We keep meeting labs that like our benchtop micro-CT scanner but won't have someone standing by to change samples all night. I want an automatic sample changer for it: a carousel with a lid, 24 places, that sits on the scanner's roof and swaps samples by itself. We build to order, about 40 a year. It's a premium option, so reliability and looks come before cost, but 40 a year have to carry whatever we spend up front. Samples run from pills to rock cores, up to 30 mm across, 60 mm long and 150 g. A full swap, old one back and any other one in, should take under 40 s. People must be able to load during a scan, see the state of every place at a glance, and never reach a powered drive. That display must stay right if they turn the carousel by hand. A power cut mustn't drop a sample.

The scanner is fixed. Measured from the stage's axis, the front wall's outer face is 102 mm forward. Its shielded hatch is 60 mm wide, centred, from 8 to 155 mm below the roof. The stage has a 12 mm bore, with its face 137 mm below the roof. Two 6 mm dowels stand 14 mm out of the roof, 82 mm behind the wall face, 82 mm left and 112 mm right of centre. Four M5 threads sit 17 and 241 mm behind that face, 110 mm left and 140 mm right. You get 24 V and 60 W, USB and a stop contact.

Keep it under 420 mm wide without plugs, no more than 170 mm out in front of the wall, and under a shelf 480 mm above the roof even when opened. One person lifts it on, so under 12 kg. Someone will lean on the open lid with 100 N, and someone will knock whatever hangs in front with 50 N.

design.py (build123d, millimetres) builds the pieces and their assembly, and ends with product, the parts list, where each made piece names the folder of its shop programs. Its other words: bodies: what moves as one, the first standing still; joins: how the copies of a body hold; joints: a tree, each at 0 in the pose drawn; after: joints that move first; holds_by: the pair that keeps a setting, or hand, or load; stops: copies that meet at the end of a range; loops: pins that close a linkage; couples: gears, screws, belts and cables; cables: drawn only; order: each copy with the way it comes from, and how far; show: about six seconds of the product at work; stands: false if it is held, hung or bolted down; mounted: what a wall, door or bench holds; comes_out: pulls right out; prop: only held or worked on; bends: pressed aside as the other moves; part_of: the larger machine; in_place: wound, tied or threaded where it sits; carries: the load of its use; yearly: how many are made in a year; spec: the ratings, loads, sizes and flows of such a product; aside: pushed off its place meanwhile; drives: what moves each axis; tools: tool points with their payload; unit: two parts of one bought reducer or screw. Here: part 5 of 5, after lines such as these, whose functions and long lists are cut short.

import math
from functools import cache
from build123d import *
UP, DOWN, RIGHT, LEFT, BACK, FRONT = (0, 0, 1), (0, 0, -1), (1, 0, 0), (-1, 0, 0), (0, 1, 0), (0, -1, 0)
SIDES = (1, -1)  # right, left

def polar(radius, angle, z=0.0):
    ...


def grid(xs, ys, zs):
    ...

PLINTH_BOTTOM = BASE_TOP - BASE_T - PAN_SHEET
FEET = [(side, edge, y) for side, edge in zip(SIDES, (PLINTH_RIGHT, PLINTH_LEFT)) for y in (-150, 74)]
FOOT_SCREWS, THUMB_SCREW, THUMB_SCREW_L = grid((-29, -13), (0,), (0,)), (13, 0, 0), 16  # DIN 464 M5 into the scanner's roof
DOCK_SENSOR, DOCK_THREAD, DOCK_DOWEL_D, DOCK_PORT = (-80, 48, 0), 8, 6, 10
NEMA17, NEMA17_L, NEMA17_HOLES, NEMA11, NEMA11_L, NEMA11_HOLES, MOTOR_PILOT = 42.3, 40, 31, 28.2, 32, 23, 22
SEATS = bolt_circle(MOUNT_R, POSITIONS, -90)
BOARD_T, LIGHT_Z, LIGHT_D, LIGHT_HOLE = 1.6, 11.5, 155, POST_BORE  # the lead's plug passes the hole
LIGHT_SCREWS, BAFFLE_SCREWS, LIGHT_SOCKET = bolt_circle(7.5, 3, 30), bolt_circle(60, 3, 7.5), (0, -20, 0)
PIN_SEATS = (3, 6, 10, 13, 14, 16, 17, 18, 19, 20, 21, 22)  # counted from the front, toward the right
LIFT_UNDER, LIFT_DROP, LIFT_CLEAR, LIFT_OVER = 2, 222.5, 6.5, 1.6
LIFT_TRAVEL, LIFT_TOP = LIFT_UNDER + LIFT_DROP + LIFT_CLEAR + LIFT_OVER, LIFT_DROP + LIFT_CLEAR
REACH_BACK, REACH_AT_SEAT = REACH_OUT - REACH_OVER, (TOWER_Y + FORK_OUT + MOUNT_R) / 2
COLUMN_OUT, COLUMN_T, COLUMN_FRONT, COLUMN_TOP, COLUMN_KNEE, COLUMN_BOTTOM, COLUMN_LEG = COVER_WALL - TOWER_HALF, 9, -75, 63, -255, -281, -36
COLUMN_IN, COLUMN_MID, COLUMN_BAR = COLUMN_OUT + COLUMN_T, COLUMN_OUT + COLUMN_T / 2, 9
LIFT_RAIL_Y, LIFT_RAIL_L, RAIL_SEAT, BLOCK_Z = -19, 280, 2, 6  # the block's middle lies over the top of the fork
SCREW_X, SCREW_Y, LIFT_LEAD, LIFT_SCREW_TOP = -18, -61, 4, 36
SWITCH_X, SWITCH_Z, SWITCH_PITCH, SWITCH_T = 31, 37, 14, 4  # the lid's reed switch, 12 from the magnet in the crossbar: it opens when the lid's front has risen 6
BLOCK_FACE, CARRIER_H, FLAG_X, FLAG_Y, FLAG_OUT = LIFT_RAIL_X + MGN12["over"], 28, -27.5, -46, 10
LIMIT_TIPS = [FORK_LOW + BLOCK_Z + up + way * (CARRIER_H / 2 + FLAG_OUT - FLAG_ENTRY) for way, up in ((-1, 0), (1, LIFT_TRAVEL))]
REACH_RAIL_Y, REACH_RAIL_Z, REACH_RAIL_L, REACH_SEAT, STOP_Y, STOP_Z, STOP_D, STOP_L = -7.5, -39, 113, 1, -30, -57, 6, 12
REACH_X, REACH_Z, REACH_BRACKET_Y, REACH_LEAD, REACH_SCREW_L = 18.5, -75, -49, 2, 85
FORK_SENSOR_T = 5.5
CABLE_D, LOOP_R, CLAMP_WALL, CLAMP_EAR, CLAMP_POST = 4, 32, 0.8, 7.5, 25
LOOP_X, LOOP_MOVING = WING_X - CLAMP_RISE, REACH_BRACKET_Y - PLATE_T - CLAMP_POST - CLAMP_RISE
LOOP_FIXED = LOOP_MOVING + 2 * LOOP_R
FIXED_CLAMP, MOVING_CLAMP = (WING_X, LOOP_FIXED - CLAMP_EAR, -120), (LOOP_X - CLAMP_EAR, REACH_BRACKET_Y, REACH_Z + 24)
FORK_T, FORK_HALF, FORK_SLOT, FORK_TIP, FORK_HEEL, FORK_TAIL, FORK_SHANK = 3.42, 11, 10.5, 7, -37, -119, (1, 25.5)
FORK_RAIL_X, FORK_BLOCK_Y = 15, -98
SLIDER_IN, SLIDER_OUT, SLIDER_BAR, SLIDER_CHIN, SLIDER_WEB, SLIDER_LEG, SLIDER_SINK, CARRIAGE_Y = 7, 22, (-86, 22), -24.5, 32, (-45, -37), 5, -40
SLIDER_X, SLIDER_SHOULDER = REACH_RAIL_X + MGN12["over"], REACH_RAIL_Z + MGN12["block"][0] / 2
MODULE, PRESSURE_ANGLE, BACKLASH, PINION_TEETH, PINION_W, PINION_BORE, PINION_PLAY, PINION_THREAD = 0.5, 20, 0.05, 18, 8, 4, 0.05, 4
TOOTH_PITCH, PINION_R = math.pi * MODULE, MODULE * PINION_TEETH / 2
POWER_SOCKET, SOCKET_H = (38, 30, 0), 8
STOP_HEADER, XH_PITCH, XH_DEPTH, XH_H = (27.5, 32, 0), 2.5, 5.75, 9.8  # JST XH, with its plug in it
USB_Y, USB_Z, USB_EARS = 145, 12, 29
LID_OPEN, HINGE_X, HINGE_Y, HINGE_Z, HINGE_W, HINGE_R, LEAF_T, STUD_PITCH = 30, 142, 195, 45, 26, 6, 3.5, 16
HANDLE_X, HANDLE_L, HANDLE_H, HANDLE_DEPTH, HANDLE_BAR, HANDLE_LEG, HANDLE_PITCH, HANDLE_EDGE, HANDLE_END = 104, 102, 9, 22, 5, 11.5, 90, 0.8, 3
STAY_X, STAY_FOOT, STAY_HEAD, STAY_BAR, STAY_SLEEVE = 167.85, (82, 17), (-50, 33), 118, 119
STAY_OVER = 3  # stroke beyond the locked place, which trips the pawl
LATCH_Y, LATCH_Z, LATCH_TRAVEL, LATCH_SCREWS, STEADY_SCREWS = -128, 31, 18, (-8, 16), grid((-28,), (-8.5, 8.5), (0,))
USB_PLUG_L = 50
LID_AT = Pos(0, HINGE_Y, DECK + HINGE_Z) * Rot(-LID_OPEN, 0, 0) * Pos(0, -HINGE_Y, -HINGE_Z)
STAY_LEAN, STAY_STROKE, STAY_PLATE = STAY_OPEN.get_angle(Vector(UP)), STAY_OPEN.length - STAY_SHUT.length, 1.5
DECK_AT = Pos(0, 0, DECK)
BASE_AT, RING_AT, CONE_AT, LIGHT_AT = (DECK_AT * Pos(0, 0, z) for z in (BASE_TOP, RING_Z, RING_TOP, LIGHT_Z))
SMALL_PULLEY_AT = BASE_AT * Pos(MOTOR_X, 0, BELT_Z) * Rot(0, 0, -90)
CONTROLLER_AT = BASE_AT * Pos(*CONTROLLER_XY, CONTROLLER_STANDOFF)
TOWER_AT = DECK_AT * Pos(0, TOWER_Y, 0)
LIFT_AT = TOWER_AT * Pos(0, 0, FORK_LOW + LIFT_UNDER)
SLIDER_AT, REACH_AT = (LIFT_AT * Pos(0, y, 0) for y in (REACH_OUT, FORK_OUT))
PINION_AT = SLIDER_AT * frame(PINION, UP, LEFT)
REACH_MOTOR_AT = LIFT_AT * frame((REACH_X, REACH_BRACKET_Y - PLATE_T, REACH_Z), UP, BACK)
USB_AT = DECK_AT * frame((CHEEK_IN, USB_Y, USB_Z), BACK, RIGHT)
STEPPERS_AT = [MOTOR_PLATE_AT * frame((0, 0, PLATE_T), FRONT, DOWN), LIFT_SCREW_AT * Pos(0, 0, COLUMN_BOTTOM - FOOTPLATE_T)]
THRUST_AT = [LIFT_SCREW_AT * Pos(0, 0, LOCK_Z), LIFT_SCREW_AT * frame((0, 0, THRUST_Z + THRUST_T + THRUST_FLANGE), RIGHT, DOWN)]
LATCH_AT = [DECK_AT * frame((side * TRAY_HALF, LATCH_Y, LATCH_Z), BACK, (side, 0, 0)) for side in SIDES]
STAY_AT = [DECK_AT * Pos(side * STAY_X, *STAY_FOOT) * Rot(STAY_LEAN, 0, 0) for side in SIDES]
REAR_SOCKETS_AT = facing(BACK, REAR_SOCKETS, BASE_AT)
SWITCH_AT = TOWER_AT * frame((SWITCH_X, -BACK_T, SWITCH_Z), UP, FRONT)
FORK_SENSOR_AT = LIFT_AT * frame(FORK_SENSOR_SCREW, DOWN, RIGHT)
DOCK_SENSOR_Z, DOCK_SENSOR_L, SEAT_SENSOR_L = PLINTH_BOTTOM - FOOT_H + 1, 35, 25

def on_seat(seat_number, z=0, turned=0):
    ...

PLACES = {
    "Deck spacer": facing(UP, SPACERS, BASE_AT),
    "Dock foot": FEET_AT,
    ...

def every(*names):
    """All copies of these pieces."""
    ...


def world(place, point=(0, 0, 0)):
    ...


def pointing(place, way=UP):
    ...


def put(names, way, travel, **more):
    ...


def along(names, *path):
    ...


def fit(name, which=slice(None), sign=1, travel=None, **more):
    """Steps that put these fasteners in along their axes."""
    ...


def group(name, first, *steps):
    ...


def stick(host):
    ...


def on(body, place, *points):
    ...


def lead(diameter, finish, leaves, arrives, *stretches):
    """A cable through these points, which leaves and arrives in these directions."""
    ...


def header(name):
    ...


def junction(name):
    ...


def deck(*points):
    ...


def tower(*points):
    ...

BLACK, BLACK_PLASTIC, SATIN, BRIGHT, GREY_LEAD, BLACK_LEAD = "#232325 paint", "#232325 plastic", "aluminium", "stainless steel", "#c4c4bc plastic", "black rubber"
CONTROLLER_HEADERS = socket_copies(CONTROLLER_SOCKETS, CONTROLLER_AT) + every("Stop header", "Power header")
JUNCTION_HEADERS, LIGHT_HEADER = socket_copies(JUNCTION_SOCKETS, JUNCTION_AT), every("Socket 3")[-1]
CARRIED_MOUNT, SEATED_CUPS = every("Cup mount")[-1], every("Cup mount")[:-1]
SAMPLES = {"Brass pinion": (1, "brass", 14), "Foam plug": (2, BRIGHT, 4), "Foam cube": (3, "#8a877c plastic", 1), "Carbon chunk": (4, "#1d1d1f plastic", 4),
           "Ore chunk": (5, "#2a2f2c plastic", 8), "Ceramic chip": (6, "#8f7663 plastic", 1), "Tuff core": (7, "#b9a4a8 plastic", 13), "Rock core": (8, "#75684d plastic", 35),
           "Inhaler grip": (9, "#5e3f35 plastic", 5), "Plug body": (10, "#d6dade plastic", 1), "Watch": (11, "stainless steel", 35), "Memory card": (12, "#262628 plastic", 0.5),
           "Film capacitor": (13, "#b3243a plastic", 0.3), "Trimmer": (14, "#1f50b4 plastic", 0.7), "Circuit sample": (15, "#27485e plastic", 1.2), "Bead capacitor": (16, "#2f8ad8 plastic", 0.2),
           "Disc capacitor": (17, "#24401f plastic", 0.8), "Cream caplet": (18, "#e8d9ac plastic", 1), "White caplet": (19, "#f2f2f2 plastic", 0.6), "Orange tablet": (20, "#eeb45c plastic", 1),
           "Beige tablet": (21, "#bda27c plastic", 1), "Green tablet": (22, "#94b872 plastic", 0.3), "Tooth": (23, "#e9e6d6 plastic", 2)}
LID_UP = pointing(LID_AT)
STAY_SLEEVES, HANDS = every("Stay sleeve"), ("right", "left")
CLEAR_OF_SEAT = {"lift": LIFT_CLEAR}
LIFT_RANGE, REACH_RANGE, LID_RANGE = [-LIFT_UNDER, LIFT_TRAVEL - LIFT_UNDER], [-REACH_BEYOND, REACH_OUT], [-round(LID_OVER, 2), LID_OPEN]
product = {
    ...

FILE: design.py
    "joints": [
        {"name": "carousel", "type": "hinge", "on": "frame", "moves": "carousel", "at": world(RING_AT), "axis": UP},
        {"name": "carousel motor", "type": "hinge", "on": "frame", "moves": "carousel rotor", "at": world(SMALL_PULLEY_AT), "axis": UP},
        {"name": "lift", "type": "slide", "on": "frame", "moves": "lift", "at": world(LIFT_AT, (BLOCK_FACE, LIFT_RAIL_Y, BLOCK_Z)), "axis": UP, "range": LIFT_RANGE, "after": {"reach": REACH_BACK}},
        {"name": "lift motor", "type": "hinge", "on": "frame", "moves": "lift rotor", "at": world(THRUST_AT[0]), "axis": UP},
        {"name": "reach", "type": "slide", "on": "lift", "moves": "reach", "at": world(SLIDER_AT, (SLIDER_X, CARRIAGE_Y, REACH_RAIL_Z)), "axis": FRONT, "range": REACH_RANGE, "after": CLEAR_OF_SEAT},
        {"name": "reach motor", "type": "hinge", "on": "lift", "moves": "reach rotor", "at": world(REACH_MOTOR_AT), "axis": BACK},
        {"name": "reach pinion", "type": "hinge", "on": "reach", "moves": "pinion", "at": world(PINION_AT, (0, 0, PINION_W / 2)), "axis": RIGHT},
        {"name": "fork", "type": "slide", "on": "reach", "moves": "fork", "at": world(REACH_AT, (FORK_RAIL_X, FORK_BLOCK_Y, -FORK_T)), "axis": FRONT, "range": REACH_RANGE},
        {"name": "release", "type": "slide", "on": "fork", "moves": "mount", "at": world(REACH_AT), "axis": BACK, "range": [0, 30], "comes_out": True, "after": CLEAR_OF_SEAT,
         "holds_by": ["Fork spring-1", CARRIED_MOUNT]},
        # The hinges' friction, 5 N m, holds the lid's 3 N m at any angle; the stays' pawls lock it at 0, and let go at the end of its range
        {"name": "lid", "type": "hinge", "on": "frame", "moves": "lid", "at": world(DECK_AT, (0, HINGE_Y, HINGE_Z)), "axis": RIGHT, "range": LID_RANGE, "holds_by": ["Hinge base-1", "Hinge leaf-1"]},
        *[joint for k, (hand, at) in enumerate(zip(HANDS, STAY_AT)) for joint in (
            {"name": f"{hand} stay", "type": "hinge", "on": "frame", "moves": f"{hand} stay bar", "at": world(at), "axis": RIGHT},
            {"name": f"{hand} stay stroke", "type": "slide", "on": f"{hand} stay bar", "moves": f"{hand} stay sleeve", "at": world(at, (0, 0, STAY_BAR)), "axis": pointing(at), "range": [-STAY_STROKE, STAY_OVER],
             "holds_by": [f"Stay bar-{k + 1}", STAY_SLEEVES[k]]})],
        *[{"name": f"{hand} latch", "type": "slide", "on": "frame", "moves": f"{hand} latch", "at": world(at), "axis": FRONT, "range": [0, LATCH_TRAVEL], "after": {"lid": LID_OPEN},
           "holds_by": [f"Latch spring-{k + 1}", "Tray-1"]} for k, (hand, at) in enumerate(zip(HANDS, LATCH_AT))],
    ],
    "loops": [{"between": [f"{hand} stay sleeve", "lid"], "at": world(at), "axis": RIGHT} for hand, at in zip(HANDS, PLACES["Stay head"])],
    "couples": [
        {"follows": "carousel motor", "drive": "carousel", "between": ["Small pulley-1", "Large pulley-1"], "belt": "Belt-1"},
        {"follows": "lift motor", "drive": "lift", "ratio": -360 / LIFT_LEAD, "between": ["Lift screw-1", "Lift nut-1"], "unit": True},
        {"follows": "reach motor", "drive": "reach", "ratio": 360 / REACH_LEAD, "between": ["Reach screw-1", "Reach nut-1"], "unit": True},
        {"follows": "reach pinion", "drive": "reach", "ratio": 360 / (PINION_TEETH * TOOTH_PITCH), "between": ["Reach pinion-1", "Fixed rack-1"]},
        {"follows": "fork", "drive": "reach pinion", "ratio": PINION_TEETH * TOOTH_PITCH / 360, "between": ["Fork rack-1", "Reach pinion-1"]},
    ],
    "stops": [
        *[{"joint": "lift", "at": end, "between": ["Lift block-1", buffer]} for end, buffer in zip(LIFT_RANGE, every("Lift buffer"))],
        *[{"joint": "reach", "at": end, "between": ["Reach buffer-1", "Saddle-1"]} for end in REACH_RANGE],
        {"joint": "release", "at": 0, "between": [CARRIED_MOUNT, "Fork-1"]},
        {"joint": "lid", "at": LID_RANGE[0], "between": ["Stay bar-1", STAY_SLEEVES[0]]}, {"joint": "lid", "at": LID_OPEN, "between": ["Lid rail-1", "Tray-1"]},
        *[{"joint": f"{hand} stay stroke", "at": STAY_OVER, "between": [f"Stay bar-{k + 1}", STAY_SLEEVES[k]]} for k, hand in enumerate(HANDS)],
        *[{"joint": f"{hand} latch", "at": end, "between": [f"Latch bolt-{k + 1}", "Tray-1"]} for k, hand in enumerate(HANDS) for end in (0, LATCH_TRAVEL)],
    ],
    "bends": [["Fork spring-1", CARRIED_MOUNT]],
    # The peaks are what the drivers' currents give. Lift: 0.071 N m at 0.3 A peak, through a screw of 52% efficiency. Reach: 0.016 N m at 0.25 A peak, 48%.
    # The reach's figures are the slider's; the fork has half its force and twice its speed.
    "drives": [
        {"joint": "carousel", "by": ["Stepper stator-1", "Stepper rotor-1"], "rated": 1.2, "peak": 1.6, "speed": 30},
        {"joint": "lift", "by": ["Stepper stator-2", "Stepper rotor-2"], "rated": 30, "peak": 58, "speed": 40},
        {"joint": "reach", "by": ["Reach stator-1", "Reach screw-1"], "rated": 15, "peak": 24, "speed": 40},
    ],
    "tools": [{"on": "Fork-1", "at": world(REACH_AT), "payload_kg": 0.15}],
    "carries": [{"on": ["Ring-1"], "newtons": 36}],
    "spec": {"grams": 9000, "volts": 24, "watts": 60,
             "loads": [*({"on": "Fork-1", "newtons": 90, "way": way, "at": world(REACH_AT, (FORK_HALF - 3, 0, 0))} for way in (UP, DOWN)),  # the lift at stall on both coils' full current, with its own weight
                       {"on": "Column-1", "newtons": 50, "way": RIGHT, "at": world(TOWER_AT, (COLUMN_OUT, LIFT_RAIL_Y, COLUMN_BOTTOM + 5))},  # a knock against the transfer unit's foot
                       {"on": "Handle-1", "newtons": 100, "way": DOWN, "at": world(PLACES["Handle"][0], (0, HANDLE_BAR / 2 - HANDLE_DEPTH, HANDLE_H))},  # a hand, against the locked stays
                       {"on": "Right grille-1", "newtons": 50, "way": UP, "at": world(DECK_AT, (85, -220, PLINTH_BOTTOM))}]},  # half the unit's weight
    # Supply: 24 V 2.5 A from the rear jack, through a 2 A slow fuse in a holder on the controller; all loads together take 1.2 A.
    #   24 V motor rail, 0.7 A: through the stop relay and 3.3 ohms, which keep the inrush to 7 A. The relay's coil is fed through the lid's reed switch, lead "lid",
    #   and the scanner's stop contact at the rear M8 socket, lead "stop", in series: either takes the power off all drives. Their plugs differ (PH and XH), so they can't be swapped.
    #   5 V rail, 2 A, from the converter: microcontroller, sensors and the 24 lamps (0.5 A in one colour each).
    # Carousel motor, 1.2 A in sixteenth steps: driver A1, with a heat sink, lead "carousel". Lift motor, 0.3 A in quarter steps: driver A2, lead "lift".
    # Reach motor, 0.25 A in half steps: driver A3, the looped cable "carriage" (8 x 0.08 mm2, rated to flex at 7.5 diameters), junction board, lead "reach".
    # "index" and "phase" are a quadrature pair on the 5 V rail, which the lid doesn't cut: when a hand turns the ring, the count goes on and the colours move with their samples.
    # Microcontroller inputs: "index", "phase", "home", "top", "bottom", "seat", "dock", "lid", and "reach home" and "fork" through the looped cable.
    # Lamps: one data line, lead "light", through the post. Host link: "usb".
    "cables": [
        lead(3.5, BLACK_LEAD, UP, BACK, on("frame", CONTROLLER_AT, (*POWER_SOCKET[:2], BOARD_T + 13)), deck((67, -58, -34), (58.5, -25, -33.4), (58.5, 12, -33.4), (50, 55, -38)),
             on("frame", REAR_SOCKETS_AT[0], (0, 0, -13))),
        lead(2.5, BLACK_LEAD, UP, BACK, on("frame", CONTROLLER_AT, (*STOP_HEADER[:2], BOARD_T + XH_H)), deck((59.5, -58, -40), (58.5, -25, -36.6), (58.5, 12, -36.6), (34, 55, -40)),
             on("frame", REAR_SOCKETS_AT[1], (0, 0, -13))),
        lead(3.5, BLACK_LEAD, UP, BACK, header("carousel"), deck((75, -118, -32), (81, -60, -16)), on("frame", STEPPERS_AT[0], (NEMA17 / 2 + 4, 0, 4 - NEMA17_L))),
        lead(2.5, BLACK_LEAD, UP, DOWN, header("index"), deck((-18, -62, -36), (-46, -26, -30), (-58, -9, -34)), on("frame", PLACES["Slot sensor"][0], (-9, 0, 12))),
        lead(2.5, BLACK_LEAD, UP, DOWN, header("phase"), deck((-21, -81, -38), (-34, -66, -29), (-39.5, -51, -34)), on("frame", PLACES["Slot sensor"][2], (-9, 0, 12))),
        lead(2.5, BLACK_LEAD, UP, DOWN, header("home"), deck((-8, -62, -30), (-44, -36, -11), (-50.6, -18, -6.5), (-50.6, 2, -6.5), (-46, 38, -24)), on("frame", PLACES["Slot sensor"][1], (-9, 0, 12))),
        lead(2.5, BLACK_LEAD, UP, DOWN, header("dock"), deck((10, -66, -24), (-46, -39, -9), (-53.4, -18, -6.5), (-53.4, 2, -6.5), (-75, 38, -24), (*DOCK_SENSOR[:2], DOCK_SENSOR_Z + DOCK_SENSOR_L))),
        lead(2.5, BLACK_LEAD, UP, UP, header("seat"), deck((5.5, -140, -39), (*SEATS[0][:2], -SEAT_SENSOR_L))),
        lead(2.5, BLACK_LEAD, UP, DOWN, header("light"),
             deck((-2, -78, -41), (-28, -77, -47), (-35, -65, -62), (-22, -57, -69.6), (-12, -57, -69.6), (-6, -56.5, -69.6), (0, -49, -71.5), (0, -35, -76.6), (0, -20, -77), (0, -9, -77), (0, -2.6, -74.4), (0, 0, -68), (0, 0, -52),
                  (0, 0, -20), (0, 0, 8), (0, 0, 20), (0, -10, 31)), on("frame", LIGHT_AT, (*LIGHT_SOCKET[:2], BOARD_T + SOCKET_H))),
        lead(3, BLACK_LEAD, UP, UP, header("usb"), deck((44, -60, -20), (52, -35, -6.5), (52, -15, -6.5), (55, 36, -8), (86, 86, -10.5), (86, 108, -10.5), (107, 127, -7), (125, 128, -6.4),
                                                        (150, 140, -12), (164.5, USB_Y, -1), (165, USB_Y, USB_Z - 5.7))),
        lead(2, GREY_LEAD, UP, UP, header("lid"), deck((52.5, -85, -24), (53, -130, -6), (53, -142, -5), (53, -158, -5), (54, -176, -11), (51, -190, -11), (44.5, -200, -5.3), (37, -212, -3)),
             tower((SWITCH_X, 0, -0.5), (SWITCH_X, -3.5, 9)), on("frame", SWITCH_AT, (-11.5, 0, SWITCH_T / 2))),
        lead(2.5, GREY_LEAD, UP, UP, header("top"), deck((-18, -143, -36), (-47, -166, -17), (-54, -180, -13.5), (-50, -191, -9.3), (-44, -199, -6.5), (-43, -209, -13), (-41.3, -217.5, -19.6)),
             tower((-37.7, 2, -20.5), (-37.7, -34, -20.5), (-36, -48, -6), (-36, -56, 30), (-35.5, -56, LIMIT_TIPS[1] - 8), (-31, -56, LIMIT_TIPS[1]), (-28, -56, LIMIT_TIPS[1] + 6))),
        lead(2.5, BLACK_LEAD, UP, DOWN, header("bottom"), deck((-10, -141, -29), (-43, -174, -14), (-50, -192, -13), (-43.5, -209, -20.5)),
             tower((-37.7, 2, -23.8), (-37.7, -34, -23.8), (-36, -56, -33), *grid((COLUMN_MID,), (-63.3,), (-54, -72, -168, -186)), (-35.5, -57, LIMIT_TIPS[0] + 8), (-31, -56, LIMIT_TIPS[0]), (-28, -56, LIMIT_TIPS[0] - 6))),
        lead(3.5, BLACK_LEAD, UP, LEFT, header("lift"), deck((49, -146, -35), (41, -166, -27), (38, -184, -26), (34, -210, -30)),
             tower((30, 0, -41), *grid((SWITCH_X,), (-4.2,), (-58, -68, -84, -200, -218)), (29.5, -8, -250), (28.5, -19, -274), (26, -33, -298), (22, -52, -316)),
             on("frame", STEPPERS_AT[1], (NEMA17 / 2 + 4, 0, 4 - NEMA17_L))),
        lead(CABLE_D, BLACK_LEAD, UP, LEFT, header("carriage"), deck((31, -136, -28), (35, -155, -7), (35, -164, -6.4), (35, -173, -7), (32, -200, -10)),
             tower((30, 0, -21), *grid((LOOP_X,), (LOOP_FIXED,), (-55, FIXED_CLAMP[2] + 10, FIXED_CLAMP[2] - 10))),
             on("lift", LIFT_AT, (LOOP_X, LOOP_FIXED, REACH_Z + 15), *[(LOOP_X, LOOP_MOVING + LOOP_R + y, REACH_Z + z) for y, z, _ in (polar(LOOP_R, -45 * k) for k in range(5))],
                *grid((LOOP_X,), (LOOP_MOVING,), (MOVING_CLAMP[2] - 6, MOVING_CLAMP[2] + 6, MOVING_CLAMP[2] + 16)), (LOOP_X, -66, 12)), junction("carriage")),
        lead(2.5, BLACK_LEAD, RIGHT, DOWN, junction("reach"), on("lift", LIFT_AT, (28.5, -60, 4), (29, -68, -18), (21, -78, -40)), on("lift", REACH_MOTOR_AT, (NEMA11 / 2 + 4, 0, 4 - NEMA11_L))),

        lead(2, BLACK_LEAD, RIGHT, DOWN, junction("reach home"), on("lift", LIFT_AT, (23, -75, 17), (14, -83, 22), (3, -83, 20), (-3, -83, 8)), on("lift", PLACES["Slot sensor"][5], (-9, 0, 12))),
        lead(2, BLACK_LEAD, RIGHT, BACK, junction("fork"), on("lift", LIFT_AT, (23, -37, 12), (17, -30, 7), (7, -28, 6)), on("lift", FORK_SENSOR_AT, (0, -11, FORK_SENSOR_T / 2))),
        lead(4.5, GREY_LEAD, RIGHT, (1, 0, -0.3), on("frame", USB_AT, (0, 0, USB_PLUG_L), (0, -3, USB_PLUG_L + 20))),
    ],
    "order": [
        {"put": ["Base plate-1"]}, *fit("Tab dowel"), *stick("Base plate-1"), put("Post-1", UP, 10), *fit("Post screw"),
        group("spindle", "Hub-1", *fit("Ring dowel"), put(["Spindle bearing inner-2", "Spindle bearing outer-2"], DOWN, 60), put(["Outer spacer-1", "Inner spacer-1"], DOWN, 50),
              put(["Spindle bearing inner-1", "Spindle bearing outer-1"], DOWN, 15), put("Slit disc-1", DOWN, 10), put("Large pulley-1", DOWN, 10), *fit("Pulley screw")),
        put("@spindle", UP, 90), put("Wave spring-1", UP, 30), put("Locknut-1", UP, 30),
        put(every("Motor spacer", "Controller spacer"), UP, 10),
        group("carousel motor", ["Stepper stator-1", "Stepper rotor-1"], put("Carousel motor plate-1", DOWN, 25), *fit("Carousel motor screw"), put("Small pulley-1", DOWN, 20), *fit("Pulley set screw"),
              *stick("Stepper stator-1")),
        put("@carousel motor", UP, 30),
        {"put": ["Belt-1"], "in_place": "wound"},  # the closed belt is worked over the slit disc, with the motor slack
        *fit("Motor plate screw"),
        *[step for k, at in enumerate(PLACES["Sensor bracket"]) for step in (
            group(f"disc sensor {k + 1}", f"Sensor bracket-{k + 1}", put(f"Slot sensor-{k + 1}", pointing(at, FRONT), 10), *fit("Disc sensor screw", slice(2 * k, 2 * k + 2))),
            along(f"@disc sensor {k + 1}", pointing(at, (-10, 0, 0)), (0, 0, 90)))],
        *fit("Bracket screw"), put("Dock sensor-1", UP, 20), *fit("Dock sensor nut", travel=25),
        group("controller", "Controller-1", put(CONTROLLER_HEADERS, UP, 10)), put("@controller", UP, 20), *fit("Controller screw"),
        group("rear sockets", "Socket bracket-1", put(every("Power jack", "Stop socket"), BACK, 20), *fit("Socket nut", travel=15)), put("@rear sockets", UP, 50), *fit("Socket bracket screw"),
        group("transfer unit", "Column-1", *stick("Column-1"),
              put(["Lift rail-1", "Lift block-1"], RIGHT, 20), *fit("Lift rail screw", slice(2, None)), *fit("Lift rail screw", slice(2), aside={"Lift block-1": [0, 0, 100]}),
              put(every("Lift buffer"), RIGHT, 10), put("Slot sensor-4", RIGHT, 10), *fit("Limit sensor screw", slice(2)),
              group("thrust bearing", "Bearing block-1", *fit("Bearing block dowel"), put(["Thrust bearing inner-1", "Thrust bearing outer-1"], DOWN, 8), put("Thrust shim-1", UP, 8),
                    put(["Thrust bearing inner-2", "Thrust bearing outer-2"], UP, 8)),
              put("@thrust bearing", RIGHT, 20), *fit("Bearing block screw"),
              group("lift drive", "Carrier-1", *fit("Flag pin"), *fit("Saddle dowel"), put(["Lift screw-1", "Lift nut-1"], DOWN, 265), *fit("Lift nut screw")),
              along("@lift drive", (0, 0, 35), (40, 0, 0)), put("Lift locknut-1", DOWN, 20), put("Coupling-1", DOWN, 15), put("Slot sensor-5", RIGHT, 40), *fit("Limit sensor screw", slice(2, None)),
              group("lift motor", "Lift motor plate-1", *fit("Column foot dowel"), put(["Stepper stator-2", "Stepper rotor-2"], DOWN, 25), *fit("Lift motor screw")),
              put("@lift motor", DOWN, 30), *fit("Column foot screw"), *fit("Coupling set screw"),
              group("saddle", "Saddle-1", put("Fixed rack-1", RIGHT, 10), *fit("Fixed rack screw")), put("@saddle", RIGHT, 20), *fit("Saddle screw"), put(["Reach rail-1", "Reach block-1"], RIGHT, 20),
              *fit("Reach rail screw", slice(2, None)), *fit("Reach rail screw", slice(2), aside={"Reach block-1": [0, -60, 0]}),
              group("slider", "Slider-1", *fit("Reach flag"), put("Reach buffer-1", LEFT, 10), put("Reach pinion-1", LEFT, 10), put("Pinion screw-1", LEFT, 15), put(["Fork rail-1", "Fork block-1"], UP, 15),
                    *fit("Fork rail screw", slice(2, None)), *fit("Fork rail screw", slice(2), aside={"Fork block-1": [0, -60, 0]})),
              put("@slider", RIGHT, 35), *fit("Slider screw"),
              group("reach motor", ["Reach stator-1", "Reach screw-1", "Reach nut-1"], put("Reach motor plate-1", BACK, 90), *fit("Reach motor screw"),
                    put("Clamp post-1", FRONT, 35), *fit("Clamp nut", slice(1, 2)), put("Cable clamp-2", FRONT, 10), *fit("Clamp screw")),
              put("@reach motor", RIGHT, 50), *fit("Reach plate screw"), *fit("Reach nut screw"), put("Slot sensor-6", FRONT, 10), *fit("Reach sensor screw"),
              put(every("Junction spacer"), RIGHT, 10), group("junction", "Junction board-1", put(JUNCTION_HEADERS, RIGHT, 10)), put("@junction", RIGHT, 20), *fit("Junction screw"),
              group("fork", "Fork rack-1", *fit("Fork dowel"), put("Fork-1", UP, 10), *fit("Fork rack screw"), put("Fork spring-1", DOWN, 10), *fit("Spring screw")),
              along("@fork", (0, 0, 15), (50, 0, 0)), *fit("Fork screw"),
              put("Fork sensor-1", RIGHT, 30), *fit("Fork sensor screw"),
              group("tower back", "Tower back-1", *fit("Back clinch nut"), *fit("Lid switch stud", sign=-1), *fit("Clamp stud", sign=-1), *stick("Tower back-1"),
                    put("Lid switch-1", FRONT, 35), *fit("Lid switch nut", travel=30), put("Cable clamp-1", LEFT, 10), *fit("Clamp nut", slice(1))),
              put("@tower back", BACK, 200), *fit("Back screw"),
              group("transfer cover", "Transfer cover-1", *fit("Cover insert")), put("@transfer cover", FRONT, 100), *fit("Cover screw", slice(4, None))),
        along("@transfer unit", (0, 0, 8), (0, -120, 0)), *fit("Tab screw"), put("Buttress-1", LEFT, 60), *fit("Buttress foot screw"), *fit("Buttress screw"),
        group("tray", "Tray-1", *fit("Deck stud", sign=-1), *fit("Wall stud", sign=-1), *fit("Deck clinch nut"), *fit("Seat clinch nut"), put(every("Deck spacer"), DOWN, 15),
              put("Seat sensor-1", DOWN, 12), *fit("Seat sensor nut", travel=22), *stick("Tray-1"), put("Deck grommet-1", UP, 10),
              put("USB socket-1", LEFT, 10), *fit("USB screw"), along("Socket housing-1", (-25, 0, 0), (0, 0, 60)), *fit("Housing screw"),
              *[step for k, (hand, side) in enumerate(zip(HANDS, SIDES)) for step in (
                  group(f"{hand} bolt", f"Latch bolt-{k + 1}", put(f"Latch spring-{k + 1}", (side, 0, 0), 5)), put(f"@{hand} bolt", (-side, 0, 0), 15), put(f"Latch slider-{k + 1}", (side, 0, 0), 15))],
              *fit("Latch washer"), *fit("Latch screw"), *fit("Steady screw"), put(every("Hinge base", "Hinge leaf")[::2], BACK, 20), put(every("Hinge base", "Hinge leaf")[1::2], BACK, 20), *fit("Wall nut")),
        put("@tray", UP, 160), *fit("Spacer screw"),
        *[step for hand, which in zip(HANDS, (slice(2, 4), slice(2))) for step in (
            group(f"{hand} grille", f"{hand.title()} grille-1", *fit("Grille insert", which)), along(f"@{hand} grille", (0, 0, -12), (0, -160, 0)))], *fit("Grille screw"),
        group("ring", "Ring-1", *fit("Diffuser pin")), put("@ring", UP, 80), *fit("Ring screw"),
        group("lights", "Light board-1", put(LIGHT_HEADER, UP, 10), put("Baffle-1", UP, 10), *fit("Baffle screw")), put("@lights", UP, 70), *fit("Light board screw"),
        group("diffuser", "Diffuser-1", put(every("Light fin"), UP, 20), put("Centre cap-1", UP, 15), *fit("Cap washer"), *fit("Cap screw")), put("@diffuser", UP, 70),
        group("bottom cover", "Bottom cover-1", put("Cover grommet-1", BACK, 10)),
        along("@bottom cover", (0, 0, -90), (0, 400, 0)), put(every("Dock foot"), DOWN, 10), *fit("Foot screw"),
        along("Shaft guard-1", (0, 120, 0), (0, 0, -260)), *fit("Cover screw", slice(4)),
        *[along(screw, (0, 0, THUMB_SCREW_L + 2), (100 * side, 0, 0)) for screw, (side, _, _) in zip(every("Thumb screw"), FEET)],
        *[step for k in range(len(PIN_SEATS)) for step in (group(f"pin mount {k + 1}", f"Pin mount-{k + 1}", *fit("Mount pin", slice(k, k + 1), travel=12)), put(f"@pin mount {k + 1}", UP, 80))],
        put(SEATED_CUPS, UP, 80), group("watch", "Watch-1", put("Watch glass-1", pointing(on_seat(11, 0, 28), FRONT), 5)), put("@watch", UP, 60),
        put([f"{name}-1" for name in SAMPLES if name != "Watch"], UP, 60), put("Inhaler-1", UP, 40),
        group("lid", "Lid panel-1", *fit("Panel stud", sign=-1), *fit("Panel clinch nut"),
              *[step for k, side in enumerate(SIDES) for step in (
                  group(f"rail {k + 1}", f"Lid rail-{k + 1}", *fit("Rail clinch nut", slice(2 * k, 2 * k + 2)), *fit("Keeper pin", slice(k, k + 1))),
                  put(f"@rail {k + 1}", (side, 0, 0), 20))],
              *fit("Panel screw"), group("crossbar", "Crossbar-1", *fit("Lid magnet")), put("@crossbar", pointing(LID_AT, FRONT), 30), *fit("Crossbar screw"),
              group("hood", "Top pane-1", put(every("Side pane"), pointing(LID_AT, DOWN), 20), put("Front pane-1", pointing(LID_AT, FRONT), 20)), put("@hood", LID_UP, 130),
              *fit("Pane washer"), *fit("Pane screw"), put(every("Handle"), pointing(LID_AT, FRONT), 20), *fit("Handle screw"),
              *[put([f"Stay {part}-{k + 1}" for part in ("foot", "bar", "sleeve", "head")], (-side, 0, 0), 30) for k, side in enumerate(SIDES)],
              *[along(every("Stay head screw")[2 * k:2 * k + 2], (-25 * side, 0, 0), pointing(LID_AT, (0, 0, -80))) for k, side in enumerate(SIDES)]),
        along("@lid", pointing(LID_AT, (0, -12, 0)), (0, 0, 200)), *fit("Panel nut"),
        *[along(every("Stay foot screw")[2 * k:2 * k + 2], (0, 0, 35), (-15 * side, 0, 0), (0, 0, 80), (0, -350, 0)) for k, side in enumerate(SIDES)], put("USB plug-1", RIGHT, 20),
        put("Stage adapter-1", DOWN, 30), {"put": [CARRIED_MOUNT], "from": BACK, "travel": 40, "aside": {"Stage adapter-1": [0, 0, -LIFT_CLEAR]}}, put("Rock core-2", BACK, 40),
    ],
    "show": [
        {"light": True, "seconds": 0.2},
        {"move": {"lid": LID_RANGE[0]}, "seconds": 0.2}, {"move": {"lid": LID_OPEN}, "seconds": 0.9}, {"move": {"right latch": LATCH_TRAVEL, "left latch": LATCH_TRAVEL}, "seconds": 0.4},
        {"move": {"lift": LIFT_CLEAR}, "seconds": 0.3}, {"move": {"reach": REACH_BACK}, "seconds": 0.6},
        {"move": {"lift": LIFT_TOP, "carousel": 360}, "seconds": 2},
        {"move": {"reach": REACH_AT_SEAT}, "seconds": 0.6}, {"move": {"lift": LIFT_DROP}, "seconds": 0.3},
        {"move": {"reach": REACH_AT_SEAT + 15, "release": 30}, "seconds": 0.5},
    ],
}
